We make drive components for builders of 1/5-scale model cars and small robots, with our own machining, gear-cutting and moulding lines.
Customers want a high-torque brushless position servo that drops into their giant-scale mounts.

1. Torque: 17.7 N·m (180 kg·cm) for a stall of a few seconds; 5.9 N·m continuously in still air at 25 °C.
2. Speed: 0.21 s for 60°, unloaded, at 12.6 V.
3. Travel: 270°, set by a pulse of 500 to 2,500 µs. It must know its angle at power-up. Backlash at the output: 1° at most.
4. Supply: 9.6 to 12.6 V, 130 W at most. The battery side has an XT30 socket; the receiver takes a three-pole servo plug of 2.54 mm pitch.
5. Mount: a panel opening of 67 × 31 mm and four rubber grommets for 5.4 mm holes, on 76 × 17.5 mm. The output stands 20 mm from the middle, toward the lead.
6. Horn: our 18-tooth spline, 7.9 mm across, with an M3 screw. A 40 mm horn puts 440 N sideways on the shaft.
7. Room: 35 mm below the underside of the mounting ears and 27 mm above it, shaft included.
8. Mass: 220 g at most, without the lead.
9. Environment: dust and splashing water, to IP54.
10. Service: dealers must be able to change worn gears with screwdrivers and no press.
11. Volume and cost: 20,000 a year, at a factory cost of no more than US$55. Tooling may be spread over three years.

# The design

**1. Start from the stall at the horn**

17.7 N·m on a 40 mm horn is 442 N of side load. The chosen motor, 24 × 20 mm, gives 8 mN·m per ampere and turns at 15,000 rpm unloaded on 12.6 V. The speed target is 286°/s, or 47.7 rpm, so the ratio is about 314:1. If teeth and bushes pass on 70%, 10 A gives 0.08 × 314 × 0.7 = 17.6 N·m. The motor's 0.1 N·m peak would give 22, so the controller limits the current. Driving 10 A through the cold motor's 0.7 Ω takes 7 V, so a 9.6 V battery can still do it.

**2. Five meshes, because the case is 30 mm wide**

Four equal meshes would need 4.2:1 each. At module 0.8, the output wheel would then measure about 35 mm. Keeping the last mesh at 2.6:1 pushes the others to 4.9:1, and the next wheel grows to 33 mm. Five spur meshes fit: 12:40, 10:43, 10:32, 11:29 and 10:26, which make 314:1. The output wheel is 21.8 mm across.

**3. Fold the train**

The five centre distances add up to 50.6 mm. In a straight line they would put the motor's axis at x = 30.6, and its can would stick out of the case. A zigzag brings the motor to x = 17.6 and leaves room beside the train for two cover screws.

The fourth wheel runs under the output wheel, 0.6 mm clear, in a well of the middle case. Sunk there, it leaves the last mesh room for a 10 mm face. The fourth pinion's tips are turned from 10.24 to 10 mm where they pass the third wheel. That leaves 0.36 mm between two gears that lean together under load.

**4. Two different bearings on the output**

The last mesh pushes with 17.7 N·m / 10.4 mm / cos 20° = 1,811 N. The bearings' middles are 24.6 mm apart, with the mesh 15.1 mm above the lower one and the horn 9.2 mm above the upper one. Each bearing at its own worst horn angle takes:

- Upper: 1,811 × 15.1/24.6 + 442 × 33.8/24.6 = 1,719 N.
- Lower: 1,811 × 9.5/24.6 + 442 × 9.2/24.6 = 865 N.

A 698 ball bearing, rated 910 N static, serves below but would be overloaded above. An HK0808 needle bearing takes 2,750 N there in only 12 mm of diameter. The 7.99 mm journals slide into both, so the cover lifts off without a puller.

**5. Steel gears: coarse ones on pins, fine ones on their own shafts**

All gears are case-hardened 16MnCr5. I estimate 2,390 MPa on the last mesh's flanks at a stall, against a static limit near 2,400. Softer gears are out.

The third and fourth gears turn on 3 mm hardened pins. The second pinion is only 3.32 mm across its roots, so a pin bore would leave a 0.15 mm wall. It and the first pinion are therefore cut on their shafts and run in brass bushes. Ball bearings on these inner axes would run more freely, but the cost target decides for bushes.

A hob needs room to run out beside a larger wheel. The four inner wheels are therefore made separately, pressed on their pinions' spigots and laser-welded before hardening.

**6. Metal where gears are located, nylon elsewhere**

The middle case is 6061-T6. It holds the lower bearing, both pins, two bushes and the motor, with their seats cut in one set-up to 0.03 mm. A moulded deck would need a position tolerance of 0.14 mm and would trap the motor's heat.

Both covers are PA6-GF30. Aluminium would roughly double their mass and need milling inside and out, so mass and cost both favour moulding. The price is looser upper seats. The third pin gets 0.1 mm of play in its bush to absorb that. The fourth pin's play would add to the backlash, so its bush is close and the pin bends to suit.

The last mesh pushes the output's boss and the fourth pin's boss opposite ways, so two 2 mm webs tie them together. Each ear is 3.8 mm thick with a rib. With the horn's force 20 mm off centre, a mounting hole sees up to (17.7 + 442 × 0.020)/(4 × 0.039) + 442/4 = 280 N in the plane of the ears. The horn's force acts 21.2 mm above their underside, which adds 442 × 21.2/(2 × 17.5) = 268 N up or down at each hole. The ears' strength under both, when hot, has still to be worked out.

**7. Read the output itself, without wires**

A potentiometer has a dead gap and needs wiring. A magnet on the output shaft, over a sensor on the board, reads all 360° at power-up. Its aluminium holder keeps it 4.1 mm from the steel shaft and passes through the lower bearing.

The board lies under the gears and the motor, whose pins are soldered straight into it. The only cable is the three-wire lead. Red and brown go to the XT30 plug; orange and a short ground wire go to the signal plug. No wire crosses a moving joint.

**8. Close every way in**

Each seam has a 0.8 mm rubber ring in a 0.6 mm groove. An O-ring seals the shaft, small rings seal the six case screws, and a rubber boot is squeezed round the lead.

**Making**

- Gear cover and bottom cover: injection moulded, straight pull.
- Middle case: milled from bar in two set-ups, then anodised.
- Output gear: metal injection moulded with its spline, pressed to full density, tapped, hobbed, hardened, ground and plated. Moulding forms the spline and the hollow shaft in one shot, and this volume carries the tool.
- Other gears: turned, hobbed and case-hardened; journals and pin bores ground afterwards.
- Bushes and magnet holder: turned. Boot: moulded in HNBR.
- Control board: four-layer FR4, etched, with components for 125 °C soldered on.
- Bought: motor, bearings, pins, dowels, shims, washer, seals, magnet, heat paste, screws, warning label and plugs.

**Assembly and service**

1. Press the lower bushes, dowels, ball bearing and pins into the middle case.
2. Spread heat paste in the cradle. Push the motor in from below with its pinion on, and screw it from above.
3. Put the lower shims on the pins, then add the fourth, third, first and second gears with grease, and the shim and washer that lie on the fourth and the first. The output gear goes in last, because it covers the fourth wheel; its thrust shim follows.
4. Lay the seam ring, lower the gear cover with its bushes and needle bearing, and drive the two top screws. Stick the warning label in its recess.
5. Turn the servo over. Lay the other ring, screw the board down and solder the motor's pins.
6. Fit the boot, the bottom cover and the four corner screws.

To reach the gears, a dealer takes out six screws and lifts the gear cover.

**Check against the brief**

The model below doesn't yet have the changes to the coarse gears and the motor that the stall and the speed call for. They hold up its release.

- 17.7 N·m stall: missed. The motor gives 17.6 N·m at 10 A if the train passes on 70%, the lower bearing is at 95% of its rating and the flanks are at their limit. That is with a cold motor. After long work at 5.9 N·m its weaker magnets leave 17.6 × 0.97 = 17.1 N·m, and 10 A through 0.96 Ω takes 9.6 V, which is all that the lowest battery has. So the motor needs a winding of lower resistance, and its current limit must rise to at least 10 × 17.7/17.1 = 10.4 A, with the battery's power held to 130 W. How many seconds the hot windings bear that has to be tested. The pins bend, so I estimate that the coarse teeth bear about three times as hard at one end until they bed in. That makes 2,390 × √3 = 4,140 MPa there. The coarse pinions must be hobbed to follow the bent pins, and the coarse faces widened into the 2.5 mm free above; both have to be worked out, along with the longer pins that wider gears need, which bend more.
- 5.9 N·m continuous in still air: to be tested. The motor alone makes 3.4² × 0.7 = 8 W cold, and the nylon covers hold heat in. A limit of 70 °C at the board would be reached in an estimated ten to twenty minutes, so the limit is 110 °C, and the board, motor, lead and seals are rated for it. The motor has samarium-cobalt magnets, which lose about 3% of their strength at that heat; neodymium would lose 9%. The torque then takes 3.5 A. The hot windings make 3.5² × 0.96 = 12 W and the board about 1 W, which at an estimated 6 K/W gives 25 + 78 = 103 °C. The torque and the nylon bearing seats have to be tested at that heat. A label on the gear cover warns of burns. Near its limit the controller lowers the current, because shutting off would leave a car without steering.
- Speed: not shown. 15,000 rpm / 314 gives 0.21 s only if gears and grease drag nothing. The motor needs a faster winding, chosen once the drag is measured, and that takes still more current at the stall.
- Travel and angle at power-up: the angle is met, as the sensor reads all 360°. The firmware isn't shown; it has to turn 500 to 2,500 µs into 270°. There is no hard stop and no brake, so the unpowered output can be turned by hand. A raised robot arm would drop, so the instructions must call for a counterweight, spring or brake on it.
- Backlash: estimated at 0.7°, to be tested.
- Supply: met as drawn, 10 A × 12.6 V = 126 W. With the new winding's higher current, the controller must also limit the battery's power to 130 W. Both plugs match.
- Mount and horn: sizes met. The case is 65.8 × 30 mm, for an opening of 67 × 31 mm. The boot projects 5.4 mm, so the servo enters the panel lead first, tilted, which is tight in a thick panel. The thickest that it passes has to be worked out, and the boot shortened if customers' panels are thicker.
- Room: met, 31 mm below and 24.5 mm above. The wider gears may take the height above to 27 mm, which is all there is.
- Mass: estimated at 180 to 200 g as drawn. The wider gears add about 7 g, so it may reach 207 g. It has to be weighed once changed, and anything over 220 g taken off.
- IP54: to be tested.
- Gear change: met. The four compound gears lift out, and the spare output gear comes with its magnet glued in at a set angle. The motor pinion is glued to its shaft, and changing it alone would mean unsoldering the motor. Its spare is therefore a motor with its pinion, board and lead already on, and fresh heat paste, which goes in with screwdrivers alone but costs more.
- Cost: not costed; parts, labour and tooling have to be added up against US$55. Moulded covers, brass bushes and catalogue bearings serve it; a board and motor for 110 °C don't.

design.py (build123d, millimetres) builds the pieces and their assembly, and ends with product, the parts list, where each made piece names the folder of its shop programs. Its other words: bodies: what moves as one, the first standing still; joins: how the copies of a body hold; joints: a tree, each at 0 in the pose drawn; couples: gears, screws, belts and cables; cables: drawn only; order: each copy with the way it comes from, and how far; show: about six seconds of the product at work; stands: false if it is held, hung or bolted down; mounted: what a wall, door or bench holds; part_of: the larger machine; in_place: wound, tied or threaded where it sits; yearly: how many are made in a year; spec: the ratings, loads, sizes and flows of such a product; drives: what moves each axis; tolerances: datums, sizes and fits that matter, by piece. Part 1 of 2:

FILE: design.py
"""Giant-scale brushless servo: 180 kg cm, 9.6 to 12.6 V, 270 degrees."""
import math
from collections import namedtuple

from build123d import *


# Case. Its pieces share one origin: the middle of the base, with the lead toward -x.
CASE_L, CASE_W, CORNER_R = 65.8, 30, 3
LOW_SEAM, HIGH_SEAM, TOP = 9.6, 28.8, 47.9
DRAFT = 0.6
BOSS_DRAFT = 1
LEAD_IN, INSIDE_R = 0.3, 0.6
SHAFT_RING_CORD, SCREW_RING_CORD, TOP_RING_CORD = 1, 0.6, 0.5
SEAL_CORD, SEAL_INSET, SEAL_GROOVE_W, SEAL_GROOVE_H = 0.8, 0.9, 1, 0.6  # the inset is that of the groove's middle
CORNER_SCREWS = [(sx * (CASE_L / 2 - CORNER_R), sy * (CASE_W / 2 - CORNER_R)) for sx in (-1, 1) for sy in (-1, 1)]
TOP_SCREWS = [(-9.8, -11.9), (3.9, 11.9)]
DOWELS, DOWEL_D, DOWEL_L = [(-26.2, 12), (26.2, -12)], 2, 8  # ISO 8734; they locate the gear cover on the middle case
SCREW_CLEAR_D = 2.4
MOTOR_HOLE_D = 2.2  # ISO 273 fine: the motor's screws clock its pins to the board
M2_D, M2_PITCH, M2_CORE_D = 2, 0.4, 1.6
TOP_SCREW_HEAD = (3.5, 1.3)
TAPPING_D, TAPPING_HEAD = 2.2, (4.2, 1.8)
SHORT_SCREW_HEAD, TAPPING_POINT = (4, 1.6), 1.8
TOP_SCREW_L, CORNER_SCREW_L, SHORT_SCREW_L = 22, 35, 5

# Gear cover
EAR_L, EAR_W, EAR_Z, EAR_T, EAR_R = 83, 29.8, 31, 3.8, 0.8
MOUNT_PITCH, MOUNT_HOLE_D, MOUNT_SLOT_W = (76, 17.5), 5.4, 2.8
RIB_W, RIB_H, RIB_END = 1.4, 2.6, 40.8
SHOULDER = [(-33, 41.2), (-23.2, 46.3), (-7.5, 46.3), (33, 39.6)]  # x, z
CROWN_FOOT_Z, CROWN_X, CROWN_FOOT_W = 38.6, (-31.6, 28.4), 27.8
CROWN_TOP_END, CROWN_TOP_W, CROWN_R = 26.2, 26.8, 1.2
BEVEL = [(-33, 42.9), (-23.7, TOP), (33, TOP)]  # x, z
EDGE_R, SMALL_R = 0.4, 0.3
RING_D, RING_TOP, RING_FLANK, RING_FOOT_Z = 17, 48.9, 25, 43.2
PIN_BOSS_D, PIN_BOSS_H = 5.8, 1.2
LABEL_X, LABEL_SIZE, LABEL_DEPTH, LABEL_R = 15.2, (16.5, 20.4), 0.2, 0.5
LABEL_PLAY, LABEL_T = 0.2, 0.15  # the play is a side
SCREW_BOSS_D, SCREW_BOSS_WINGS, HEAD_BORE_D, HEAD_SEAT_Z = 5.5, (8, 2.8), 4.3, 46.5
TOP_RING_SEAT, TOP_HOLE_D = (2.8, 0.65), 2.3  # diameter and depth under each top screw's head, and the hole below it
RIM, ROOF, BOSS_WALL = 1.5, 1.8, 1.7
WEB_T, WEB_Z = 1.3, 39.6  # the webs that tie the loaded bosses to the walls
TWIN_WEB_T, TWIN_WEB_PITCH = 2, 5.4  # the two webs between the output's boss and the fourth pin's
DOWEL_BOSS_D, DOWEL_HOLE, DOWEL_SLOT = 4.2, (2.06, 4.6), 0.3  # outside; diameter and depth; extra length of the second hole
CORNER_PILOT = (1.7, 9.5)  # diameter at its floor, depth
SHAFT_HOLE_D = 8.3

# Middle case, in one piece with the deck that carries motor, pins and lower bearing
CASE_WALL, DECK_T, WELL_Z, WELL_FLOOR, SEAT_FLOOR = 1.8, 2, 21.4, 1.7, 1
CORNER_BOSS_R, CUTTER_R, ISLAND_W, CRADLE_D, CRADLE_WALL = 2.4, 2.1, 7, 24.6, 1.3
POSTS, POST_D = [(-11.5, side * 6.6) for side in (-1, 1)], 4.5  # they carry the board
M2_THREAD, M2_DRILL, DOWEL_DRILL = 5, 6, 4.8  # depths
PIN_PRESS, PIN_DRILL_D = 0.02, 2.7

# Bottom cover
BOTTOM_EDGE_R, RELIEF, RELIEF_H, RELIEF_R, RELIEF_SLANT = 1.4, 5.8, 2.5, 2.3, 10
CORNER_SEAT_D, CORNER_SEAT_Z = 4.4, 1.8  # the heads stand on low bosses, level with the base
FLOOR, BOTTOM_WALL, LEDGE = 2, 2.75, 7.5
LIP_PLAY, LIP_H, LIP_END = 0.1, 1.5, 8  # a side in the middle case; its height; from the corners
SCREW_RING_SEAT = (3.15, 0.8)  # diameter, depth

# Lead
BOOT_L, BOOT_H, BOOT_ROOT_W, BOOT_TIP = 5.4, 3.6, 6.6, (5.8, 3.2)
BOOT_NECK_W, BOOT_SQUEEZE, BOOT_FLANGE = 5.8, 0.5, (1, 7.8)
WIRE_D, WIRE_WEB, WIRE_Z = 1.4, 0.7, 7.7
PLUG_X, PLUG_Y, FORK_X = -78, 8, -56  # the 300 long lead is drawn short
PLUG_SIZE, PLUG_PITCH, PLUG_BEVEL, PLUG_SOCKET = (14, 7.9, 2.6), 2.54, 0.6, 1  # three-pole servo plug
XT30_SIZE, XT30_PITCH, XT30_BEVEL, XT30_WALL, XT30_PIN = (13.7, 10.2, 5.2), 5, 1.4, 0.6, (2, 6)  # XT30 power plug

# Gear train, 314:1, greased: a pinion and its wheel for each mesh from the motor on
Gear = namedtuple("Gear", "module teeth shift")
PRESSURE_ANGLE = 20
THINNING = 0.02  # of the module, off each tooth, for backlash
MOTOR_PINION, FIRST_WHEEL = Gear(0.3, 12, 0.5), Gear(0.3, 40, -0.5)
FIRST_PINION, SECOND_WHEEL = Gear(0.3, 10, 0.4), Gear(0.3, 43, -0.4)
SECOND_PINION, THIRD_WHEEL = Gear(0.4, 10, 0.4), Gear(0.4, 32, -0.4)
THIRD_PINION, FOURTH_WHEEL = Gear(0.6, 11, 0.4), Gear(0.6, 29, -0.4)
FOURTH_PINION, OUTPUT_WHEEL = Gear(0.8, 10, 0.4), Gear(0.8, 26, -0.4)
FINE_MESH_PLAY = 0.02  # on the centre distances of the three fine meshes
# Each wheel is pressed on a spigot of its pinion, laser-welded round the spigot's end, and hardened with it
Wheel = namedtuple("Wheel", "face bore hub")  # hub: the height of its thrust face
FIRST, SECOND, THIRD, FOURTH = Wheel(1.8, 2.4, 0.3), Wheel(2.6, 3.2, 0.3), Wheel(5.4, 5, 0), Wheel(6, 6.5, 0)
SPIGOT_PRESS, HUB_WALL, EDGE_BREAK = 0.02, 1, 0.2
NECK_D, SHANK_D = 3.2, 5.5  # where the second pinion passes the first wheel, and between the third gear's two sets of teeth
PASSING_TIP_D = 10  # of the fourth pinion's teeth where they pass the third wheel, which leans toward them at a stall
END_PLAY, END_FLOAT, WHEEL_GAP = 0.1, 0.3, 0.6  # a relief; how far a gear can slide; between wheels that pass over each other
RUNNING_PLAY, SHOULDER_R = 0.03, 0.2  # of the two fine gears' journals
PIN_D, PIN_L, PIN_BORE = 3, 30, 3.02  # ISO 8734 pins of the two coarse gears, and the bores that run or slide on them
PIN_END_ROOM = 0.7  # above each pin, so that the cover shuts over the longest that its standard allows
SHIM, WASHER, THRUST_SHIM = (6, 3.06, 0.5), (6, 2.7, 0.5), (14, 8.06, 0.2)  # outside, bore, thickness: DIN 988, ISO 7089, DIN 988
Bush = namedtuple("Bush", "d length bore")
# The third pin has room in its bush for the cover's scatter, and leans on it only under load
LONG_BUSH, PIN_BUSH, SHAFT_BUSH, SMALL_BUSH = Bush(7, 7, PIN_BORE), Bush(6, 3.6, 3.1), Bush(4.5, 3, 2.5), Bush(4.5, 3, 2)
BUSH_PRESS = 0.05  # the bushes are knurled over this press

# Output gear
SPLINE_TEETH, SPLINE_D, SPLINE_ROOT_D = 18, 7.9, 6.8  # 18T servo horn spline
SPLINE_LAND, SPLINE_FLOOR = 6, 3  # degrees of each tooth's tip and each groove's floor
SPLINE_TOP, SPLINE_CHAMFER = 55.5, 0.5
HORN_SCREW_D, HORN_PITCH, HORN_SINK_D = 3, 0.5, 3.8
HORN_THREAD, HORN_DRILL = 6.5, 8.2
RAMP_L = 0.6  # leads the shaft ring from the spline's root on to the journal, and lies above the ring's seat
OUTPUT_FACE, OUTPUT_SHOULDER_D = 10, 10
HOLDER_BORE, OUTPUT_CORE = (5, 4.5), (3.4, 28.5)  # diameters and depths
WEB_RECESS_D, WEB_RECESS_H = 14, 2.5
BEARING_BORE, BEARING_D, BEARING_W = 8, 19, 6  # 698, static rating 910 N: it takes 860 N at a stall
INNER_RING_D, BALL_D, SHIELD_D, SHIELD_DEPTH = 11.5, 3.2, 16, 0.3
NEEDLE_BEARING_BORE, NEEDLE_BEARING_OD, NEEDLE_BEARING_L = BEARING_BORE, 12, 8  # HK0808, static rating 2750 N: it takes 1720 N
NEEDLE_BEARING_NEEDLE, NEEDLE_BEARING_N, NEEDLE_BEARING_WALL = 1.5, 15, 0.5
BEARING_PRESS, CUP_PRESS, JOURNAL_PLAY = 0.02, 0.08, 0.01  # in the case, in the cover; the shaft slides into both bearings
SHAFT_RING_SEAT = (9.65, 1.2)  # diameter, height, for an O-ring 8 x 1

# Motor, sensor and board
MOTOR_D, MOTOR_L, MOTOR_PILOT, MOTOR_SCREW_PITCH, MOTOR_THREAD = 24, 20, (6, 1.5), 15, 3.6
MOTOR_SHAFT_D, ROTOR_D, ROTOR_L, AIR_GAP, PILOT_PLAY = 2, 13, 12, 0.3, 0.02
MOTOR_PINION_Z, MOTOR_PINION_L, MOTOR_FLAT, PINION_PLAY = 30.4, 3, 1.7, 0.03
PHASE_PINS, PHASE_PIN_D = [(-7.5, y) for y in (-6.5, 0, 6.5)], 1
HALL_PINS, HALL_PIN_D = [(8.5, (k - 2.5) * 1.27) for k in range(6)], 0.45
PIN_HOLE_PLAY, PIN_PROUD = 0.25, 0.8
MAGNET_D, MAGNET_L, MAGNET_Z, HOLDER_D, HOLDER_STEM_L, GLUE_PLAY = 6, 2.5, 8.8, 7.6, 4, 0.05
BOARD_SIZE, BOARD_T, BOARD_Z, BOARD_NOTCH_D, BOARD_HOLE_D = (57.6, 24), 1, 5, 6.4, 2.2
LEAD_HOLES, LEAD_HOLE_D = [(-19.6, -8.8), (-16, -8.8), (-16, 8.8)], 1.3

UP = (Align.CENTER, Align.CENTER, Align.MIN)
DOWN = (Align.CENTER, Align.CENTER, Align.MAX)


def slope(degrees):
    return math.tan(math.radians(degrees))


def polar(radius, degrees):
    return radius * math.cos(math.radians(degrees)), radius * math.sin(math.radians(degrees))


def heading(a, b):
    return math.degrees(math.atan2(b[1] - a[1], b[0] - a[0]))


def tip_d(gear):
    return gear.module * (gear.teeth + 2 + 2 * gear.shift)


def root_d(gear):
    return gear.module * (gear.teeth - 2.5 + 2 * gear.shift)


def centres(pinion, wheel):
    return pinion.module * (pinion.teeth + wheel.teeth) / 2 + FINE_MESH_PLAY * (pinion.module < THIRD_PINION.module)


def axis_between(a, to_a, b, to_b):
    """The axis at these centre distances from a and b, left of the line from a to b."""
    span = math.dist(a, b)
    angle = math.degrees(math.acos((to_a**2 + span**2 - to_b**2) / (2 * to_a * span)))
    x, y = polar(to_a, heading(a, b) + angle)
    return a[0] + x, a[1] + y


def meshed(wheel, wheel_at, wheel_angle, pinion, pinion_at):
    """The angle at which a pinion's teeth lie in its wheel's gaps."""
    line = heading(wheel_at, pinion_at)
    return (line + 180 + 180 / pinion.teeth - (wheel_angle - line) * wheel.teeth / pinion.teeth) % 360


# Axes. The third gear's pin stands under the small boss, and the train zigzags between the top screws.
OUTPUT_AT, THIRD_AT = (-20, 0), (0, -6.4)
MOTOR_AT, SECOND_HEADING = (17.6, 0), 13
FOURTH_AT = axis_between(OUTPUT_AT, centres(FOURTH_PINION, OUTPUT_WHEEL), THIRD_AT, centres(THIRD_PINION, FOURTH_WHEEL))
SECOND_AT = tuple(a + b for a, b in zip(THIRD_AT, polar(centres(SECOND_PINION, THIRD_WHEEL), SECOND_HEADING)))
FIRST_AT = axis_between(SECOND_AT, centres(FIRST_PINION, SECOND_WHEEL), MOTOR_AT, centres(MOTOR_PINION, FIRST_WHEEL))
FOURTH_ANGLE = meshed(OUTPUT_WHEEL, OUTPUT_AT, 0, FOURTH_PINION, FOURTH_AT)
THIRD_ANGLE = meshed(FOURTH_WHEEL, FOURTH_AT, FOURTH_ANGLE, THIRD_PINION, THIRD_AT)
SECOND_ANGLE = meshed(THIRD_WHEEL, THIRD_AT, THIRD_ANGLE, SECOND_PINION, SECOND_AT)
FIRST_ANGLE = meshed(SECOND_WHEEL, SECOND_AT, SECOND_ANGLE, FIRST_PINION, FIRST_AT)
MOTOR_ANGLE = meshed(FIRST_WHEEL, FIRST_AT, FIRST_ANGLE, MOTOR_PINION, MOTOR_AT)
MOTOR_SCREWS = [(MOTOR_AT[0], MOTOR_AT[1] + side * MOTOR_SCREW_PITCH / 2) for side in (-1, 1)]

# Levels. The fourth wheel runs under the output wheel, in a well of the middle case; the fine gears climb toward the cover
BOARD_TOP = BOARD_Z + BOARD_T
DECK_Z = HIGH_SEAM - DECK_T
LOW_BEARING_Z = WELL_Z - BEARING_W
BOSS_Z, CEILING_Z = LOW_BEARING_Z - SEAT_FLOOR, WELL_Z - WELL_FLOOR  # of the board's room
COARSE_Z = WELL_Z + SHIM[2]  # underside of the third and the fourth gear
OUTPUT_Z = COARSE_Z + FOURTH.face + WHEEL_GAP
COARSE_TOP = OUTPUT_Z + OUTPUT_FACE
NEEDLE_Z = COARSE_TOP + THRUST_SHIM[2] + END_FLOAT
SHAFT_RING_Z = NEEDLE_Z + NEEDLE_BEARING_L + SHAFT_RING_SEAT[1] / 2
LONG_BUSH_Z = COARSE_TOP + SHIM[2] + END_FLOAT
ISLAND_TOP = DECK_Z + SEAT_FLOOR + SHAFT_BUSH.length
FINE_Z = ISLAND_TOP - SHAFT_BUSH.length + END_PLAY  # lower end of the first and the second pinion
THIRD_WHEEL_Z = ISLAND_TOP + FIRST.hub + FIRST.face + WHEEL_GAP
SECOND_WHEEL_Z = THIRD_WHEEL_Z + THIRD.face + WHEEL_GAP
HIGH_BUSH_Z = SECOND_WHEEL_Z + SECOND.face + SECOND.hub + END_FLOAT
FIRST_BUSH_Z = HIGH_BUSH_Z + WASHER[2] + END_FLOAT
PIN_Z = HIGH_BUSH_Z + PIN_BUSH.length - PIN_END_ROOM - PIN_L
TOP_RING_Z = HEAD_SEAT_Z - TOP_RING_SEAT[1]
# The bushes of the gear cover, each with its axis and the height of its mouth
COVER_BUSHES = [(LONG_BUSH, FOURTH_AT, LONG_BUSH_Z), (PIN_BUSH, THIRD_AT, HIGH_BUSH_Z), (PIN_BUSH, SECOND_AT, HIGH_BUSH_Z), (SHAFT_BUSH, FIRST_AT, FIRST_BUSH_Z)]


def across(x, z):
    return Plane((x, 0, z), x_dir=(0, 1, 0), z_dir=(1, 0, 0))


def case_outline(inset=0, z=0):
    with BuildSketch(Plane.XY.offset(z)) as outline:
        RectangleRounded(CASE_L - 2 * inset, CASE_W - 2 * inset, max(CORNER_R - inset, INSIDE_R))
    return outline.sketch


def seal_groove(z):
    with BuildSketch(Plane.XY.offset(z)) as groove:
        add(case_outline(SEAL_INSET - SEAL_GROOVE_W / 2))
        add(case_outline(SEAL_INSET + SEAL_GROOVE_W / 2), mode=Mode.SUBTRACT)
    return groove.sketch


def below(line, drop=0):
    """All that lies under a line of x, z points, across the whole case."""
    with BuildPart() as block:
        with BuildSketch(Plane.XZ):
            Polygon((line[-1][0], 0), *[(x, z - drop) for x, z in reversed(line)], (line[0][0], 0), align=None)
        extrude(amount=CASE_W, both=True)
    return block.part


def drafted(at, d, z, root_z, draft=BOSS_DRAFT):
    """A boss or cored hole that is d across at z and widens toward root_z."""
    grown = d / 2 + abs(root_z - z) * slope(draft)
    radii = (d / 2, grown) if root_z > z else (grown, d / 2)
    return Solid.make_cone(*radii, abs(root_z - z), Plane((*at, min(z, root_z))))


def crown(inset=0, drop=0):
    """The raised middle of the gear cover, or the room under it."""
    with BuildPart() as body:
        for z, end, width in ((CROWN_FOOT_Z, CROWN_X[1], CROWN_FOOT_W), (TOP, CROWN_TOP_END, CROWN_TOP_W)):
            start = CROWN_X[0] + (CROWN_FOOT_W - width) / 2
            with BuildSketch(Plane.XY.offset(z)):
                with Locations(((start + end) / 2, 0)):
                    RectangleRounded(end - start - 2 * inset, width - 2 * inset, CROWN_R)
        loft()
        add(below(BEVEL, drop), mode=Mode.INTERSECT)
        fillet([e for face in body.faces() if face.normal_at().Z > 0.8 for e in face.edges()], INSIDE_R if inset else EDGE_R)
    return body.part


def screw_boss():
    """The boss of a top screw, whose wings blend it into the crown's flank."""
    with BuildPart() as boss:
        with BuildSketch(Plane.XY.offset(TOP)) as plan:
            Circle(SCREW_BOSS_D / 2)
            Rectangle(*SCREW_BOSS_WINGS)
            fillet(plan.vertices().filter_by(lambda v: abs(v.X) < SCREW_BOSS_D / 2), CROWN_R)
        extrude(amount=CROWN_FOOT_Z - TOP, taper=-DRAFT)
        fillet(boss.edges().group_by(Axis.Z)[-1], SMALL_R)
    return boss.part


def ear_plate():
    with BuildPart() as plate:
        with BuildSketch(Plane.XY.offset(EAR_Z)):
            RectangleRounded(EAR_L, EAR_W, EAR_R)
        extrude(amount=EAR_T, taper=DRAFT)
        fillet(plate.edges().group_by(Axis.Z)[-1], SMALL_R)
    return plate.part


def gear_cover_skin():
    with BuildPart() as skin:
        extrude(case_outline(z=EAR_Z), amount=TOP - EAR_Z, taper=DRAFT)
        add(below(SHOULDER), mode=Mode.INTERSECT)
        fillet([e for face in skin.faces() if face.normal_at().Z > 0.8 for e in face.edges()], EDGE_R)
        # Crown, ring round the output and boss over the third pin, each blended at its foot
        for feature in (crown(), drafted(OUTPUT_AT, RING_D, RING_TOP, RING_FOOT_Z, RING_FLANK), drafted(THIRD_AT, PIN_BOSS_D, TOP + PIN_BOSS_H, TOP - ROOF)):
            add(feature)
            fillet(skin.edges(Select.NEW), EDGE_R)
        fillet(skin.edges().filter_by_position(Axis.Z, RING_TOP - 0.01, TOP + PIN_BOSS_H + 0.01), EDGE_R)
        boss = screw_boss()
        with Locations(*TOP_SCREWS):
            add(boss)
        with BuildSketch(Plane.XY.offset(TOP)):
            with Locations((LABEL_X, 0)):
                RectangleRounded(*LABEL_SIZE, LABEL_R)
        extrude(amount=-LABEL_DEPTH, mode=Mode.SUBTRACT)
        # Ears, with their blends, open holes and ribs
        add(ear_plate())
        fillet(skin.edges(Select.NEW).filter_by(Plane.XY), SMALL_R)
        for sx in (-1, 1):
            for sy in (-1, 1):
                x, y = sx * MOUNT_PITCH[0] / 2, sy * MOUNT_PITCH[1] / 2
                add(drafted((x, y), MOUNT_HOLE_D, EAR_Z, EAR_Z + EAR_T, DRAFT), mode=Mode.SUBTRACT)
                with BuildSketch(Plane.XY.offset(EAR_Z + EAR_T)):
                    with Locations((sx * EAR_L / 2, y)):
                        Rectangle(EAR_L - MOUNT_PITCH[0], MOUNT_SLOT_W)
                extrude(amount=-EAR_T, taper=DRAFT, mode=Mode.SUBTRACT)
        with BuildSketch(Plane.XZ.shift_origin((0, 0, EAR_Z + EAR_T))):
            Polygon((-RIB_END, 0), (RIB_END, 0), (CASE_L / 2 - 1, RIB_H), (1 - CASE_L / 2, RIB_H), align=None)
        extrude(amount=RIB_W / 2, both=True)
        extrude(case_outline(z=HIGH_SEAM), amount=EAR_Z - HIGH_SEAM)
    return skin.part


def web(a, b, thickness=WEB_T, z=WEB_Z):
    """A drafted wall from a to b, which hangs from the roof."""
    with BuildPart() as wall:
        with BuildSketch(Plane.XY.offset(z)):
            with Locations(Location(a, heading(a, b))):
                Rectangle(math.dist(a, b), thickness, align=(Align.MIN, Align.CENTER))
        extrude(amount=TOP - z, taper=-DRAFT)
    return wall.part


def gear_room():
    """The hollow of the gear cover, between its bosses and webs"""
    stop_z, wall_y = SECOND_WHEEL_Z - WHEEL_GAP + END_FLOAT, CASE_W / 2
    with BuildPart() as room:
        extrude(case_outline(RIM, HIGH_SEAM), amount=TOP - HIGH_SEAM, taper=DRAFT)
        add(below(SHOULDER, ROOF), mode=Mode.INTERSECT)
        fillet([e for face in room.faces() if face.normal_at().Z > 0.8 for e in face.outer_wire().edges()], INSIDE_R)
        add(crown(BOSS_WALL, ROOF))
        for at in CORNER_SCREWS + TOP_SCREWS:
            add(drafted(at, SCREW_BOSS_D, HIGH_SEAM, TOP, DRAFT), mode=Mode.SUBTRACT)
        for at in DOWELS:
            add(drafted(at, DOWEL_BOSS_D, HIGH_SEAM, TOP, DRAFT), mode=Mode.SUBTRACT)
        add(drafted(OUTPUT_AT, NEEDLE_BEARING_OD + 2 * ROOF, NEEDLE_Z, TOP), mode=Mode.SUBTRACT)
        for bush, at, z in COVER_BUSHES:
            add(drafted(at, bush.d + 2 * BOSS_WALL, stop_z if at == THIRD_AT else z, TOP), mode=Mode.SUBTRACT)
        # Half of the third pin's boss reaches down, to stop the third gear; the other half is cut back for the second wheel
        with BuildSketch(Plane.XY.offset(HIGH_BUSH_Z)):
            with Locations(Location(THIRD_AT, SECOND_HEADING)):
                Rectangle(PIN_BUSH.d, PIN_BUSH.d + 2 * BOSS_WALL + 2 * LEAD_IN, align=(Align.MIN, Align.CENTER))
        extrude(amount=stop_z - HIGH_BUSH_Z, taper=-BOSS_DRAFT)
        for a, b in (
                (OUTPUT_AT, (OUTPUT_AT[0], wall_y)), (OUTPUT_AT, (OUTPUT_AT[0], -wall_y)), (OUTPUT_AT, (-CASE_L / 2, 0)), (OUTPUT_AT, TOP_SCREWS[0]),
                (FOURTH_AT, (FOURTH_AT[0], wall_y)), (FOURTH_AT, TOP_SCREWS[1]), (FOURTH_AT, THIRD_AT), (THIRD_AT, (THIRD_AT[0] - 2 * WEB_T, -wall_y))):
            add(web(a, b), mode=Mode.SUBTRACT)
        # The last mesh pushes the output's boss and the fourth pin's opposite ways, so two webs tie them
        for side in (-1, 1):
            dx, dy = polar(side * TWIN_WEB_PITCH / 2, heading(OUTPUT_AT, FOURTH_AT) + 90)
            add(web(*[(x + dx, y + dy) for x, y in (OUTPUT_AT, FOURTH_AT)], TWIN_WEB_T), mode=Mode.SUBTRACT)
        add(drafted(THIRD_AT, PIN_BUSH.d + 2 * LEAD_IN, HIGH_BUSH_Z, stop_z))
    return room.part


def seat(at, d, mouth_z, depth):
    """A parallel pocket with a lead-in; depth is negative if it runs downward."""
    way = math.copysign(1, depth)
    with BuildPart() as pocket:
        with BuildSketch(Plane.XZ):
            Polygon((0, 0), (d / 2 + LEAD_IN, 0), (d / 2, way * LEAD_IN), (d / 2, depth), (0, depth), align=None)
        revolve(axis=Axis.Z)
    return Pos(*at, mouth_z) * pocket.part


def make_gear_cover():
    with BuildPart() as cover:
        add(gear_cover_skin())
        add(gear_room(), mode=Mode.SUBTRACT)
        # Needle bearing, shaft ring and the way out for the spline
        add(seat(OUTPUT_AT, NEEDLE_BEARING_OD - CUP_PRESS, NEEDLE_Z, NEEDLE_BEARING_L), mode=Mode.SUBTRACT)
        with Locations((*OUTPUT_AT, NEEDLE_Z + NEEDLE_BEARING_L)):
            for d, height in (SHAFT_RING_SEAT, (SHAFT_HOLE_D, NEEDLE_BEARING_L)):
                Cylinder(d / 2, height, align=UP, mode=Mode.SUBTRACT)
        # Seats of the upper bushes, and a hole and a slot for the dowels
        for bush, at, z in COVER_BUSHES:
            add(seat(at, bush.d, z, bush.length), mode=Mode.SUBTRACT)
        add(seat(DOWELS[0], DOWEL_HOLE[0], HIGH_SEAM, DOWEL_HOLE[1]), mode=Mode.SUBTRACT)
        for grown, depth, taper in ((0, DOWEL_HOLE[1], 0), (2 * LEAD_IN, LEAD_IN, 45)):
            with BuildSketch(Plane.XY.offset(HIGH_SEAM)):
                with Locations(DOWELS[1]):
                    SlotCenterToCenter(DOWEL_SLOT, DOWEL_HOLE[0] + grown, rotation=heading(*DOWELS))
            extrude(amount=depth, taper=taper, mode=Mode.SUBTRACT)
        # Screw holes, and the seats of the top screws' rings
        for at in TOP_SCREWS:
            add(drafted(at, TOP_HOLE_D, TOP_RING_Z, HIGH_SEAM, DRAFT), mode=Mode.SUBTRACT)
        with Locations(*[(*at, HEAD_SEAT_Z) for at in TOP_SCREWS]):
            Cylinder(HEAD_BORE_D / 2, TOP - HEAD_SEAT_Z, align=UP, mode=Mode.SUBTRACT)
            Cylinder(TOP_RING_SEAT[0] / 2, TOP_RING_SEAT[1], align=DOWN, mode=Mode.SUBTRACT)
        for at in CORNER_SCREWS:
            add(drafted(at, CORNER_PILOT[0], HIGH_SEAM + CORNER_PILOT[1], HIGH_SEAM, DRAFT), mode=Mode.SUBTRACT)
    return cover.part


def island():
    """The raised pad on the deck that holds the lower bushes"""
    with BuildSketch() as pad:
        SlotArc(Edge.make_line(SECOND_AT, FIRST_AT), ISLAND_W)
    return pad.sketch


def pocket(inside, *bosses):
    """What the end mill reaches between the middle case's walls, from the point inside; each boss is a centre and a diameter."""
    corner = 2 * (CORNER_R + CORNER_BOSS_R + CUTTER_R)
    with BuildSketch() as centres:
        Rectangle(CASE_L - 2 * (CASE_WALL + CUTTER_R), CASE_W - 2 * (CASE_WALL + CUTTER_R))
        with GridLocations(CASE_L, CASE_W, 2, 2):
            RectangleRounded(corner, corner, CORNER_BOSS_R + CUTTER_R, mode=Mode.SUBTRACT)
        for at, d in bosses:
            with Locations(at):
                Circle(d / 2 + CUTTER_R, mode=Mode.SUBTRACT)
    with BuildSketch() as room:
        add(centres.faces().sort_by_distance((*inside, 0))[0])
        offset(amount=CUTTER_R)
    return room.sketch


def gear_well():
    """The output wheel, the fourth wheel and the third pinion turn in it"""
    return pocket(OUTPUT_AT, (MOTOR_AT, CRADLE_D + 2 * CRADLE_WALL), (SECOND_AT, ISLAND_W + 2 * LEAD_IN), *[(at, DOWEL_BOSS_D) for at in TOP_SCREWS + DOWELS])


def board_pocket():
    """The middle case's share of the board's room"""
    return pocket(OUTPUT_AT)


def motor_pocket():
    """The deeper part of that room, beside the bosses of bearing, posts and pins"""
    tie = (THIRD_AT[0], THIRD_AT[1] - PIN_D)  # from the third pin's boss to the wall
    return pocket(MOTOR_AT, (OUTPUT_AT, BEARING_D + 2 * CASE_WALL), *[(at, PIN_D + 2 * CASE_WALL) for at in (FOURTH_AT, THIRD_AT, tie, *POSTS)])


def make_middle_case():
    with BuildPart() as case:
        extrude(case_outline(z=LOW_SEAM), amount=HIGH_SEAM - LOW_SEAM)
        extrude(seal_groove(LOW_SEAM), amount=SEAL_GROOVE_H, mode=Mode.SUBTRACT)
        extrude(seal_groove(HIGH_SEAM), amount=-SEAL_GROOVE_H, mode=Mode.SUBTRACT)
        # Underneath: the board's room and posts, and the motor's cradle
        for plan, z in ((board_pocket(), BOSS_Z), (motor_pocket(), CEILING_Z)):
            extrude(plan, amount=z, dir=(0, 0, 1), mode=Mode.SUBTRACT)
        with Locations(*[(*at, BOARD_TOP) for at in POSTS]):
            Cylinder(POST_D / 2, BOSS_Z - BOARD_TOP, align=UP)
            Cylinder(M2_D / 2, M2_THREAD, align=UP, mode=Mode.SUBTRACT)
            Cylinder(M2_CORE_D / 2, M2_DRILL, align=UP, mode=Mode.SUBTRACT)
        add(seat(MOTOR_AT, CRADLE_D, CEILING_Z, DECK_Z - CEILING_Z), mode=Mode.SUBTRACT)
        add(seat(MOTOR_AT, MOTOR_PILOT[0] + PILOT_PLAY, DECK_Z, DECK_T), mode=Mode.SUBTRACT)
        # On top: the gears' well, the bearing's seat, and the seats of the lower bushes
        extrude(Pos(0, 0, WELL_Z) * gear_well(), amount=HIGH_SEAM - WELL_Z, dir=(0, 0, 1), mode=Mode.SUBTRACT)
        add(seat(OUTPUT_AT, BEARING_D - BEARING_PRESS, WELL_Z, -BEARING_W), mode=Mode.SUBTRACT)
        with Locations((*OUTPUT_AT, BOSS_Z)):
            Cylinder(SHIELD_D / 2, SEAT_FLOOR, align=UP, mode=Mode.SUBTRACT)
        extrude(Pos(0, 0, HIGH_SEAM) * island(), amount=ISLAND_TOP - HIGH_SEAM, dir=(0, 0, 1))
        for at in (SECOND_AT, FIRST_AT):
            add(seat(at, SHAFT_BUSH.d, ISLAND_TOP, -SHAFT_BUSH.length), mode=Mode.SUBTRACT)
        # Reamed holes of pins and dowels, which stop where the reamer did
        for at in (FOURTH_AT, THIRD_AT):
            add(seat(at, PIN_D - PIN_PRESS, WELL_Z, PIN_Z - WELL_Z), mode=Mode.SUBTRACT)
            with Locations((*at, BOSS_Z)):
                Cylinder(PIN_DRILL_D / 2, PIN_Z - BOSS_Z, align=UP, mode=Mode.SUBTRACT)
        with Locations(*[(*at, HIGH_SEAM) for at in DOWELS]):
            Cylinder(DOWEL_D / 2, DOWEL_L / 2, align=DOWN, mode=Mode.SUBTRACT)
            Cylinder(M2_CORE_D / 2, DOWEL_DRILL, align=DOWN, mode=Mode.SUBTRACT)
        # Screw holes
        with Locations(*[(*at, HIGH_SEAM) for at in CORNER_SCREWS]):
            Cylinder(SCREW_CLEAR_D / 2, HIGH_SEAM - LOW_SEAM, align=DOWN, mode=Mode.SUBTRACT)
        with Locations(*[(*at, HIGH_SEAM) for at in MOTOR_SCREWS]):
            Cylinder(MOTOR_HOLE_D / 2, DECK_T, align=DOWN, mode=Mode.SUBTRACT)
        with Locations(*[(*at, HIGH_SEAM) for at in TOP_SCREWS]):
            Cylinder(M2_D / 2, M2_THREAD, align=DOWN, mode=Mode.SUBTRACT)
            Cylinder(M2_CORE_D / 2, M2_DRILL, align=DOWN, mode=Mode.SUBTRACT)
    return case.part


def make_bottom_cover():
    with BuildPart() as cover:
        extrude(case_outline(z=LOW_SEAM), amount=-LOW_SEAM, taper=DRAFT)
        fillet(cover.edges().group_by(Axis.Z)[0], BOTTOM_EDGE_R)
        # Reliefs for the screw heads
        with BuildSketch():
            with GridLocations(CASE_L, CASE_W, 2, 2):
                RectangleRounded(2 * RELIEF, 2 * RELIEF, RELIEF_R)
        extrude(amount=RELIEF_H, taper=RELIEF_SLANT, mode=Mode.SUBTRACT)
        fillet(cover.edges(Select.NEW).filter_by(lambda e: e.center().Z < RELIEF_H / 2), EDGE_R)
        # The lip that enters the middle case stops short of the corner screws
        with BuildSketch(Plane.XY.offset(LOW_SEAM)):
            add(case_outline(CASE_WALL + LIP_PLAY))
            with GridLocations(CASE_L, CASE_W, 2, 2):
                Rectangle(2 * LIP_END, 2 * LIP_END, mode=Mode.SUBTRACT)
        extrude(amount=LIP_H)
        chamfer(cover.edges().group_by(Axis.Z)[-1], LEAD_IN)
        add(board_room(), mode=Mode.SUBTRACT)
        # Notch for the lead boot
        with BuildSketch(across(-CASE_L / 2, LOW_SEAM - BOOT_H)):
            half, flare = BOOT_NECK_W / 2, (BOOT_H + LIP_H) * slope(DRAFT)
            Polygon((-half, 0), (half, 0), (half + flare, BOOT_H + LIP_H), (-half - flare, BOOT_H + LIP_H), align=None)
        extrude(amount=2 * BOTTOM_WALL, mode=Mode.SUBTRACT)
        # Bosses under the screws' heads, with the seats of their rings; screw holes
        with Locations(*[(*at, CORNER_SEAT_Z) for at in CORNER_SCREWS]):
            Cylinder(CORNER_SEAT_D / 2, RELIEF_H - CORNER_SEAT_Z, align=UP)
            Cylinder(SCREW_RING_SEAT[0] / 2, SCREW_RING_SEAT[1], align=UP, mode=Mode.SUBTRACT)
        for at in CORNER_SCREWS:
            add(drafted(at, SCREW_CLEAR_D, LOW_SEAM, CORNER_SEAT_Z, DRAFT), mode=Mode.SUBTRACT)
    return cover.part


def board_room():
    """The hollow of the bottom cover, with corner ledges that stop the board in a knock"""
    with BuildPart() as room:
        extrude(case_outline(BOTTOM_WALL, LOW_SEAM + LIP_H), amount=FLOOR - LOW_SEAM - LIP_H, taper=DRAFT)
        fillet(room.edges().group_by(Axis.Z)[0], INSIDE_R)
        with BuildSketch(Plane.XY.offset(FLOOR)):
            with GridLocations(CASE_L, CASE_W, 2, 2):
                RectangleRounded(2 * LEDGE, 2 * LEDGE, RELIEF_R + LEDGE - RELIEF)
        extrude(amount=BOARD_Z - END_FLOAT - FLOOR, mode=Mode.SUBTRACT)
        for at in CORNER_SCREWS:
            add(drafted(at, SCREW_BOSS_D, LOW_SEAM, FLOOR, DRAFT), mode=Mode.SUBTRACT)
    return room.part


def teeth(gear):
    """The section of an involute spur gear, with a tooth on +x."""
    pitch_r, angle = gear.module * gear.teeth / 2, math.radians(PRESSURE_ANGLE)
    base_r, tip_r, root_r = pitch_r * math.cos(angle), tip_d(gear) / 2, root_d(gear) / 2
    thickness = gear.module * (math.pi / 2 + 2 * gear.shift * math.tan(angle) - THINNING)

    def half_angle(r):
        roll = math.acos(min(base_r / r, 1))
        return math.degrees(thickness / (2 * pitch_r) + math.tan(angle) - angle - math.tan(roll) + roll)

    foot_r = root_r + 0.2 * gear.module
    start_r = max(base_r, foot_r)
    radii = [start_r + (tip_r - start_r) * f for f in (0, 0.12, 0.35, 0.65, 1)]
    step = 360 / gear.teeth
    with BuildLine() as tooth:
        for side in (-1, 1):
            Spline(*[polar(r, side * half_angle(r)) for r in radii])
            if start_r > foot_r:
                Line(*[polar(r, side * half_angle(r)) for r in (foot_r, start_r)])
        ThreePointArc(*[polar(tip_r, side * half_angle(tip_r)) for side in (-1, 0, 1)])
        ThreePointArc(polar(foot_r, half_angle(foot_r)), polar(root_r, step / 2), polar(foot_r, step - half_angle(foot_r)))
    return Face(Wire([edge.rotate(Axis.Z, k * step) for k in range(gear.teeth) for edge in tooth.edges()]))


def wheel(gear, sizes):
    """Its welded face lies on z = 0; the bore's far mouth leads the spigot in."""
    height = sizes.hub + sizes.face
    with BuildPart() as disc:
        with BuildSketch(Plane.XY.offset(sizes.hub)):
            add(teeth(gear))
        extrude(amount=sizes.face)
        if sizes.hub:
            Cylinder(sizes.bore / 2 + HUB_WALL, sizes.hub, align=UP)
        Cylinder(sizes.bore / 2, height, align=UP, mode=Mode.SUBTRACT)
        chamfer(disc.edges().filter_by(GeomType.CIRCLE).filter_by(lambda e: math.isclose(e.radius, sizes.bore / 2)), EDGE_BREAK)
    return disc.part


def make_first_wheel():
    return wheel(FIRST_WHEEL, FIRST)


def make_second_wheel():
    return wheel(SECOND_WHEEL, SECOND)


def make_third_wheel():
    return wheel(THIRD_WHEEL, THIRD)


def make_fourth_wheel():
    return wheel(FOURTH_WHEEL, FOURTH)


def spigot(sizes):
    return sizes.bore + SPIGOT_PRESS, sizes.hub + sizes.face


def journal(bush, free=0):
    """It stops short of its seat's floor, also when the gear has slid up."""
    return bush.bore - RUNNING_PLAY, bush.length + free - END_PLAY


# Turned blanks of the pinions, as steps of diameter and length from the lower end
MOTOR_STEPS = [(tip_d(MOTOR_PINION), MOTOR_PINION_L)]
FIRST_STEPS = [journal(SMALL_BUSH), spigot(FIRST), (tip_d(FIRST_PINION), HIGH_BUSH_Z - THIRD_WHEEL_Z + WHEEL_GAP), journal(SHAFT_BUSH, WASHER[2])]
SECOND_STEPS = [journal(SHAFT_BUSH), (NECK_D, THIRD_WHEEL_Z - ISLAND_TOP), (tip_d(SECOND_PINION), THIRD.face + WHEEL_GAP), spigot(SECOND), journal(PIN_BUSH)]
THIRD_STEPS = [(tip_d(THIRD_PINION), FOURTH.face + WHEEL_GAP), (SHANK_D, THIRD_WHEEL_Z - OUTPUT_Z), spigot(THIRD)]
FOURTH_STEPS = [spigot(FOURTH), (tip_d(FOURTH_PINION), THIRD_WHEEL_Z - OUTPUT_Z), (PASSING_TIP_D, COARSE_TOP - THIRD_WHEEL_Z + WHEEL_GAP)]


def blank_profile(steps, end=LEAD_IN):
    """Radius and height along a stepped blank, with both ends chamfered; a small step down is a cone."""
    points, z = [], 0
    for d, length in steps:
        cone = LEAD_IN if points and 0 < points[-1][0] - d / 2 < SHOULDER_R else 0
        points += [(d / 2, z + cone), (d / 2, z + length)]
        z += length
    (low_r, _), (high_r, _) = points[0], points[-1]
    return [(low_r - end, 0), (low_r, end), *points[1:-1], (high_r, z - end), (high_r - end, z)]


def pinion(gear, steps, bore=0):
    profile = blank_profile(steps)
    length = profile[-1][1]
    with BuildPart() as shaft:
        with BuildSketch(Plane.XZ) as section:
            Polygon((bore / 2, 0), *profile, (bore / 2, length), align=None)
            # A radius in each plain shoulder, and lead-ins in the bore
            roots = [min(a, b) for a, b in zip(profile, profile[1:]) if a[1] == b[1] and 2 * max(a, b)[0] < root_d(gear)]
            if roots:
                fillet([v for v in section.vertices() if any(math.dist((v.X, v.Y), root) < 1e-6 for root in roots)], SHOULDER_R)
            if bore:
                chamfer(section.vertices().group_by(Axis.X)[0], EDGE_BREAK)
        revolve(axis=Axis.Z)
        with BuildSketch():
            Circle(tip_d(gear))
            add(teeth(gear), mode=Mode.SUBTRACT)
        extrude(amount=length, mode=Mode.SUBTRACT)
    return shaft.part


def motor_shaft_section(play=0, z=0):
    with BuildSketch(Plane.XY.offset(z)) as section:
        Circle((MOTOR_SHAFT_D + play) / 2)
        with Locations((MOTOR_FLAT - (MOTOR_SHAFT_D - play) / 2, 0)):
            Rectangle(MOTOR_SHAFT_D, MOTOR_SHAFT_D, align=(Align.MIN, Align.CENTER), mode=Mode.SUBTRACT)
    return section.sketch


def make_motor_pinion():
    """The shaft's flat drives it, and retaining compound holds it, so that its thin rim is not stretched"""
    with BuildPart() as gear:
        add(pinion(MOTOR_PINION, MOTOR_STEPS))
        extrude(motor_shaft_section(PINION_PLAY), amount=MOTOR_PINION_L, mode=Mode.SUBTRACT)
        Cone(MOTOR_SHAFT_D / 2 + EDGE_BREAK, 0, MOTOR_SHAFT_D / 2 + EDGE_BREAK, align=UP, mode=Mode.SUBTRACT)
    return gear.part


def make_first_pinion():
    return pinion(FIRST_PINION, FIRST_STEPS)


def make_second_pinion():
    return pinion(SECOND_PINION, SECOND_STEPS)


def make_third_pinion():
    return pinion(THIRD_PINION, THIRD_STEPS, PIN_BORE)


def make_fourth_pinion():
    return pinion(FOURTH_PINION, FOURTH_STEPS, PIN_BORE)


# The output gear's journals, and its levels from its lower end
JOURNAL_D = BEARING_BORE - JOURNAL_PLAY
RIM_LOW, RIM_HIGH, RAMP_FOOT, OUTPUT_L = (z - LOW_BEARING_Z for z in (OUTPUT_Z, COARSE_TOP, RING_TOP - RAMP_L, SPLINE_TOP))


def output_spline():
    """The parallel spline with its chamfer; its grooves run out on the ramp."""
    step = 360 / SPLINE_TEETH
    foot, land = (step - SPLINE_FLOOR) / 2, SPLINE_LAND / 2
    tooth = ((SPLINE_ROOT_D, -foot), (SPLINE_D, -land), (SPLINE_D, land), (SPLINE_ROOT_D, foot))
    with BuildPart() as spline:
        with BuildSketch(Plane.XY.offset(RAMP_FOOT)):
            Polygon(*[polar(d / 2, k * step + angle) for k in range(SPLINE_TEETH) for d, angle in tooth], align=None)
        extrude(amount=OUTPUT_L - RAMP_FOOT)
        add(drafted((0, 0), SPLINE_D - 2 * SPLINE_CHAMFER, OUTPUT_L, RAMP_FOOT, 45), mode=Mode.INTERSECT)
        with Locations((0, 0, RAMP_FOOT)):
            Cone(JOURNAL_D / 2, SPLINE_ROOT_D / 2 - END_PLAY, RAMP_L, align=UP)
    return spline.part


def output_coring():
    """What is cored out of the output gear: a recess in each face, and the shaft's middle, whose mouth takes the magnet's holder"""
    (bore_d, bore_l), (core_d, core_l) = HOLDER_BORE, OUTPUT_CORE
    with BuildPart() as cores:
        with BuildSketch(Plane.XZ):
            with Locations(*[(OUTPUT_SHOULDER_D / 2, z) for z in (RIM_LOW, RIM_HIGH)]):
                RectangleRounded((WEB_RECESS_D - OUTPUT_SHOULDER_D) / 2, 2 * WEB_RECESS_H, INSIDE_R, align=(Align.MIN, Align.CENTER))
        revolve(axis=Axis.Z)
        add(seat((0, 0), bore_d, 0, bore_l))
        add(drafted((0, 0), core_d, core_l, bore_l))
    return cores.part


def make_output_gear():
    with BuildPart() as gear:
        Cylinder(JOURNAL_D / 2, RAMP_FOOT, align=UP)
        chamfer(gear.edges().sort_by(Axis.Z)[0], LEAD_IN)
        with Locations((0, 0, BEARING_W)):
            Cylinder(OUTPUT_SHOULDER_D / 2, RIM_HIGH - BEARING_W, align=UP)
        with BuildSketch(Plane.XY.offset(RIM_LOW)):
            add(teeth(OUTPUT_WHEEL))
        extrude(amount=OUTPUT_FACE)
        add(output_spline())
        add(output_coring(), mode=Mode.SUBTRACT)
        with Locations((0, 0, OUTPUT_L)):
            CounterSinkHole(HORN_SCREW_D / 2, HORN_SINK_D / 2, HORN_THREAD, 90)
            Hole((HORN_SCREW_D - HORN_PITCH) / 2, HORN_DRILL)
    return gear.part


HOLDER_STEPS = [(HOLDER_D, LOW_BEARING_Z - MAGNET_Z), (HOLDER_BORE[0] - GLUE_PLAY, HOLDER_STEM_L)]


def make_magnet_holder():
    """Carries the sensor's magnet clear of the steel shaft, and passes through the lower bearing"""
    profile = blank_profile(HOLDER_STEPS)
    with BuildPart() as holder:
        with BuildSketch(Plane.XZ):
            Polygon((0, 0), *profile, (0, profile[-1][1]), align=None)
        revolve(axis=Axis.Z)
        Cylinder((MAGNET_D + GLUE_PLAY) / 2, MAGNET_L, align=UP, mode=Mode.SUBTRACT)
    return holder.part


def bush_profile(sizes):
    return blank_profile([(sizes.d + BUSH_PRESS, sizes.length)])


def bush(sizes):
    """Turned in brass, with a lead-in in its mouth on z = 0; the knurl is drawn plain"""
    bore_r = sizes.bore / 2
    with BuildPart() as sleeve:
        with BuildSketch(Plane.XZ):
            Polygon((bore_r, EDGE_BREAK), (bore_r + EDGE_BREAK, 0), *bush_profile(sizes), (bore_r, sizes.length), align=None)
        revolve(axis=Axis.Z)
    return sleeve.part


def make_long_bush():
    return bush(LONG_BUSH)


def make_pin_bush():
    return bush(PIN_BUSH)


def make_shaft_bush():
    return bush(SHAFT_BUSH)


def make_small_bush():
    return bush(SMALL_BUSH)

def make_lead_boot():
    """Its origin lies on the case's end wall, at the lower seam."""
    with BuildPart() as boot:
        for x, size in ((0, (BOOT_ROOT_W, BOOT_H)), (-BOOT_L, BOOT_TIP)):
            with BuildSketch(across(x, -BOOT_H / 2)):
                RectangleRounded(*size, EDGE_R)
        loft()
        # The neck, which the case screws squeeze in its notch, and the inner flange, which takes a pull on the lead
        with Locations((0, 0, -BOOT_H / 2)):
            Box(BOTTOM_WALL + END_PLAY, BOOT_NECK_W + BOOT_SQUEEZE, BOOT_H + BOOT_SQUEEZE, align=(Align.MIN, Align.CENTER, Align.CENTER))
        with Locations((BOTTOM_WALL + END_PLAY, 0, 0)):
            Box(*BOOT_FLANGE, BOOT_H, align=(Align.MIN, Align.CENTER, Align.MAX))
        extrude(wire_way(), amount=BOOT_L, both=True, mode=Mode.SUBTRACT)
    return boot.part


def wire_way():
    with BuildSketch(across(0, WIRE_Z - LOW_SEAM)) as way:
        Rectangle(2 * WIRE_D, WIRE_WEB)
        with GridLocations(WIRE_D, 0, 3, 1):
            Circle(WIRE_D / 2)
    return way.sketch


PHASE_HOLES = [(MOTOR_AT[0] + x, MOTOR_AT[1] + y) for x, y in PHASE_PINS]
HALL_HOLES = [(MOTOR_AT[0] + x, MOTOR_AT[1] + y) for x, y in HALL_PINS]


def board_outline():
    with BuildSketch() as outline:
        Rectangle(*BOARD_SIZE)
        with Locations(*CORNER_SCREWS):
            Circle(BOARD_NOTCH_D / 2, mode=Mode.SUBTRACT)
    return outline.sketch


def make_board():
    """Controller, angle sensor and three-phase bridge, all of parts rated for 125 C"""
    with BuildPart() as board:
        with BuildSketch():
            add(board_outline())
            for holes, d in ((PHASE_HOLES, PHASE_PIN_D + PIN_HOLE_PLAY), (HALL_HOLES, HALL_PIN_D + PIN_HOLE_PLAY), (LEAD_HOLES, LEAD_HOLE_D), (POSTS, BOARD_HOLE_D)):
                with Locations(*holes):
                    Circle(d / 2, mode=Mode.SUBTRACT)
        extrude(amount=BOARD_T)
    return board.part


# Bought parts
def make_motor_stator():
    """Can, windings, Hall sensors and thermistor; the front face lies on z = 0"""
    with BuildPart() as stator:
        Cylinder(MOTOR_D / 2, MOTOR_L, align=DOWN)
        Cylinder(MOTOR_PILOT[0] / 2, MOTOR_PILOT[1], align=UP)
        chamfer(stator.edges().filter_by(GeomType.CIRCLE).filter_by(lambda e: e.radius > MOTOR_PILOT[0] or e.center().Z > 0), LEAD_IN)
        for pins, d in ((PHASE_PINS, PHASE_PIN_D), (HALL_PINS, HALL_PIN_D)):
            with Locations(*[(*at, -MOTOR_L) for at in pins]):
                Cylinder(d / 2, DECK_Z - MOTOR_L - BOARD_Z + PIN_PROUD, align=DOWN)
        with Locations((0, 0, -MOTOR_L / 2)):
            Cylinder(ROTOR_D / 2 + AIR_GAP, ROTOR_L + 2 * AIR_GAP, mode=Mode.SUBTRACT)
        Cylinder((MOTOR_SHAFT_D + RUNNING_PLAY) / 2, 2 * MOTOR_L, mode=Mode.SUBTRACT)
        with GridLocations(0, MOTOR_SCREW_PITCH, 1, 2):
            Cylinder(M2_D / 2, MOTOR_THREAD, align=DOWN, mode=Mode.SUBTRACT)
    return stator.part


def make_motor_rotor():
    with BuildPart() as rotor:
        start = AIR_GAP - MOTOR_L
        with Locations((0, 0, start)):
            Cylinder(MOTOR_SHAFT_D / 2, MOTOR_PINION_Z - DECK_Z - start, align=UP)
        extrude(motor_shaft_section(z=MOTOR_PINION_Z - DECK_Z), amount=MOTOR_PINION_L)
        chamfer(rotor.edges().group_by(Axis.Z)[-1], EDGE_BREAK)
        with Locations((0, 0, -MOTOR_L / 2)):
            Cylinder(ROTOR_D / 2, ROTOR_L)
    return rotor.part


def make_heat_paste():
    """Fills the gap between motor and cradle, so that the middle case cools the motor"""
    return ring(CRADLE_D, MOTOR_D, DECK_Z - CEILING_Z - 2 * LEAD_IN)


def make_magnet():
    with BuildPart() as magnet:
        Cylinder(MAGNET_D / 2, MAGNET_L, align=UP)
        chamfer(magnet.edges().filter_by(GeomType.CIRCLE), EDGE_BREAK)
    return magnet.part


def ring(outside, inside, height):
    with BuildPart() as part:
        with BuildSketch():
            Circle(outside / 2)
            Circle(inside / 2, mode=Mode.SUBTRACT)
        extrude(amount=height)
    return part.part


def ball_track(d):
    return Pos(0, 0, BEARING_W / 2) * Solid.make_torus((BEARING_BORE + BEARING_D) / 4, d / 2)


def make_bearing_inner():
    with BuildPart() as inner:
        add(ring(INNER_RING_D, BEARING_BORE, BEARING_W))
        add(ball_track(BALL_D + RUNNING_PLAY), mode=Mode.SUBTRACT)
    return inner.part


def make_bearing_outer():
    """The outer ring, with its shields, and its balls as one ring"""
    with BuildPart() as outer:
        add(ring(BEARING_D, INNER_RING_D + END_PLAY, BEARING_W))
        add(ball_track(BALL_D))
        with Locations((0, 0, 0), (0, 0, BEARING_W)):
            Cylinder(SHIELD_D / 2, 2 * SHIELD_DEPTH, mode=Mode.SUBTRACT)
    return outer.part


def make_needle_bearing_cup():
    with BuildPart() as cup:
        Cylinder(NEEDLE_BEARING_OD / 2, NEEDLE_BEARING_L)
        fillet(cup.edges().filter_by(GeomType.CIRCLE), 0.8 * NEEDLE_BEARING_WALL)  # drawn and rolled over
        Cylinder(NEEDLE_BEARING_OD / 2 - NEEDLE_BEARING_WALL, NEEDLE_BEARING_L - 2 * NEEDLE_BEARING_WALL, mode=Mode.SUBTRACT)
        Cylinder(NEEDLE_BEARING_BORE / 2 + 0.2 * NEEDLE_BEARING_NEEDLE, NEEDLE_BEARING_L, mode=Mode.SUBTRACT)  # the lips keep the cage in
    return Pos(0, 0, NEEDLE_BEARING_L / 2) * cup.part


def make_needle_bearing_needles():
    middle, room = (NEEDLE_BEARING_BORE + NEEDLE_BEARING_NEEDLE) / 2, NEEDLE_BEARING_L - 2 * NEEDLE_BEARING_WALL
    with BuildPart() as needles:
        Cylinder(middle + 0.25 * NEEDLE_BEARING_NEEDLE, room - 0.2)  # the cage
        Cylinder(middle - 0.2 * NEEDLE_BEARING_NEEDLE, room, mode=Mode.SUBTRACT)
        with PolarLocations(middle, NEEDLE_BEARING_N):
            Cylinder(NEEDLE_BEARING_NEEDLE / 2 - 0.01, room - 0.4 * NEEDLE_BEARING_NEEDLE - 0.6)
    return Pos(0, 0, NEEDLE_BEARING_L / 2) * needles.part


def make_pin(d, length):
    with BuildPart() as pin:
        Cylinder(d / 2, length, align=UP)
        chamfer(pin.edges().filter_by(GeomType.CIRCLE), LEAD_IN)
    return pin.part


def make_o_ring(bore, cord):
    with BuildPart() as o_ring:
        Torus((bore + cord) / 2, cord / 2)
    return o_ring.part


def make_seam_ring():
    """An O-ring, as it lies in its groove round the case."""
    with BuildPart() as seal:
        path = case_outline(SEAL_INSET).wire()
        with BuildSketch(Plane(path @ 0, z_dir=path % 0)):
            Circle(SEAL_CORD / 2)
        sweep(path=path)
    return seal.part


def make_pan_screw(d, length, head_d, head_h, point=0):
    """A pan head with a cross recess; a thread-forming screw has a point."""
    tip_r, tip_l = (0.2, point) if point else (0.38 * d, 0.12 * d)
    with BuildPart() as screw:
        with BuildSketch(Plane.XZ):
            with BuildLine():
                Polyline((0.31 * head_d, head_h), (0, head_h), (0, -length), (tip_r, -length), (d / 2, tip_l - length), (d / 2, 0), (head_d / 2, 0), (head_d / 2, 0.6 * head_h))
                RadiusArc((head_d / 2, 0.6 * head_h), (0.31 * head_d, head_h), -0.55 * head_h)
            make_face()
        revolve(axis=Axis.Z)
        for plane in (Plane.XZ, Plane.YZ):
            with BuildSketch(plane):
                Polygon((-0.28 * head_d, head_h), (-0.1 * head_d, 0.3 * head_h), (0.1 * head_d, 0.3 * head_h), (0.28 * head_d, head_h), align=None)
            extrude(amount=0.06 * head_d, both=True, mode=Mode.SUBTRACT)
    return screw.part


def make_warning_label():
    """Lies in the recess of the gear cover"""
    with BuildPart() as label:
        with BuildSketch():
            RectangleRounded(LABEL_SIZE[0] - 2 * LABEL_PLAY, LABEL_SIZE[1] - 2 * LABEL_PLAY, LABEL_R)
        extrude(amount=LABEL_T)
    return label.part


def make_signal_plug():
    """The wires enter at x = 0; two bevelled edges key it"""
    with BuildPart() as plug:
        Box(*PLUG_SIZE, align=(Align.MAX, Align.CENTER, Align.MIN))
        chamfer(plug.edges().filter_by(Axis.X).group_by(Axis.Z)[-1], PLUG_BEVEL)
        with Locations((-PLUG_SIZE[0], 0, PLUG_SIZE[2] / 2)):
            with GridLocations(0, PLUG_PITCH, 1, 3):
                Box(PLUG_SIZE[0], PLUG_SOCKET, PLUG_SOCKET, mode=Mode.SUBTRACT)
    return plug.part


def make_power_plug():
    """The wires enter at x = 0; two pins stand in a shroud, whose bevelled side keys it"""
    length, width, height = XT30_SIZE
    with BuildPart() as plug:
        with BuildSketch(across(-length, height / 2)) as section:
            Rectangle(width, height)
            chamfer(section.vertices().group_by(Axis.X)[0], XT30_BEVEL)
        extrude(amount=length)
        with BuildSketch(across(-length, height / 2)):
            add(section.sketch_local)
            offset(amount=-XT30_WALL)
            with GridLocations(XT30_PITCH, 0, 2, 1):
                Circle(XT30_PIN[0] / 2, mode=Mode.SUBTRACT)
        extrude(amount=XT30_PIN[1], mode=Mode.SUBTRACT)
    return plug.part


if __name__ == "__main__":
    pin_bush, shaft_bush, shim, seam_ring = make_pin_bush(), make_shaft_bush(), ring(*SHIM), make_seam_ring()
    gear_pin, dowel = make_pin(PIN_D, PIN_L), make_pin(DOWEL_D, DOWEL_L)
    top_screw, short_screw = make_pan_screw(M2_D, TOP_SCREW_L, *TOP_SCREW_HEAD), make_pan_screw(M2_D, SHORT_SCREW_L, *SHORT_SCREW_HEAD)
    corner_screw = make_pan_screw(TAPPING_D, CORNER_SCREW_L, *TAPPING_HEAD, TAPPING_POINT)
    screw_ring, top_ring = make_o_ring(TAPPING_D, SCREW_RING_CORD), make_o_ring(M2_D, TOP_RING_CORD)
    TURNED_OVER = (180, 0, 0)
    assembly = Compound(children=[
        Location((0, 0, 0)) * make_middle_case(),  # Middle case-1
        Location((0, 0, 0)) * make_gear_cover(),  # Gear cover-1
        Location((0, 0, 0)) * make_bottom_cover(),  # Bottom cover-1
        Location((*OUTPUT_AT, LOW_BEARING_Z)) * make_output_gear(),  # Output gear-1
        Location((*FOURTH_AT, COARSE_Z), FOURTH_ANGLE) * make_fourth_pinion(),  # Fourth pinion-1
        Location((*FOURTH_AT, COARSE_Z), FOURTH_ANGLE) * make_fourth_wheel(),  # Fourth wheel-1
        Location((*THIRD_AT, COARSE_Z), THIRD_ANGLE) * make_third_pinion(),  # Third pinion-1
        Location((*THIRD_AT, THIRD_WHEEL_Z + THIRD.face), (180, 0, -THIRD_ANGLE)) * make_third_wheel(),  # Third wheel-1
        Location((*SECOND_AT, FINE_Z), SECOND_ANGLE) * make_second_pinion(),  # Second pinion-1
        Location((*SECOND_AT, HIGH_BUSH_Z - END_FLOAT), (180, 0, -SECOND_ANGLE)) * make_second_wheel(),  # Second wheel-1
        Location((*FIRST_AT, FINE_Z), FIRST_ANGLE) * make_first_pinion(),  # First pinion-1
        Location((*FIRST_AT, ISLAND_TOP), FIRST_ANGLE) * make_first_wheel(),  # First wheel-1
        Location((*MOTOR_AT, MOTOR_PINION_Z), MOTOR_ANGLE) * make_motor_pinion(),  # Motor pinion-1
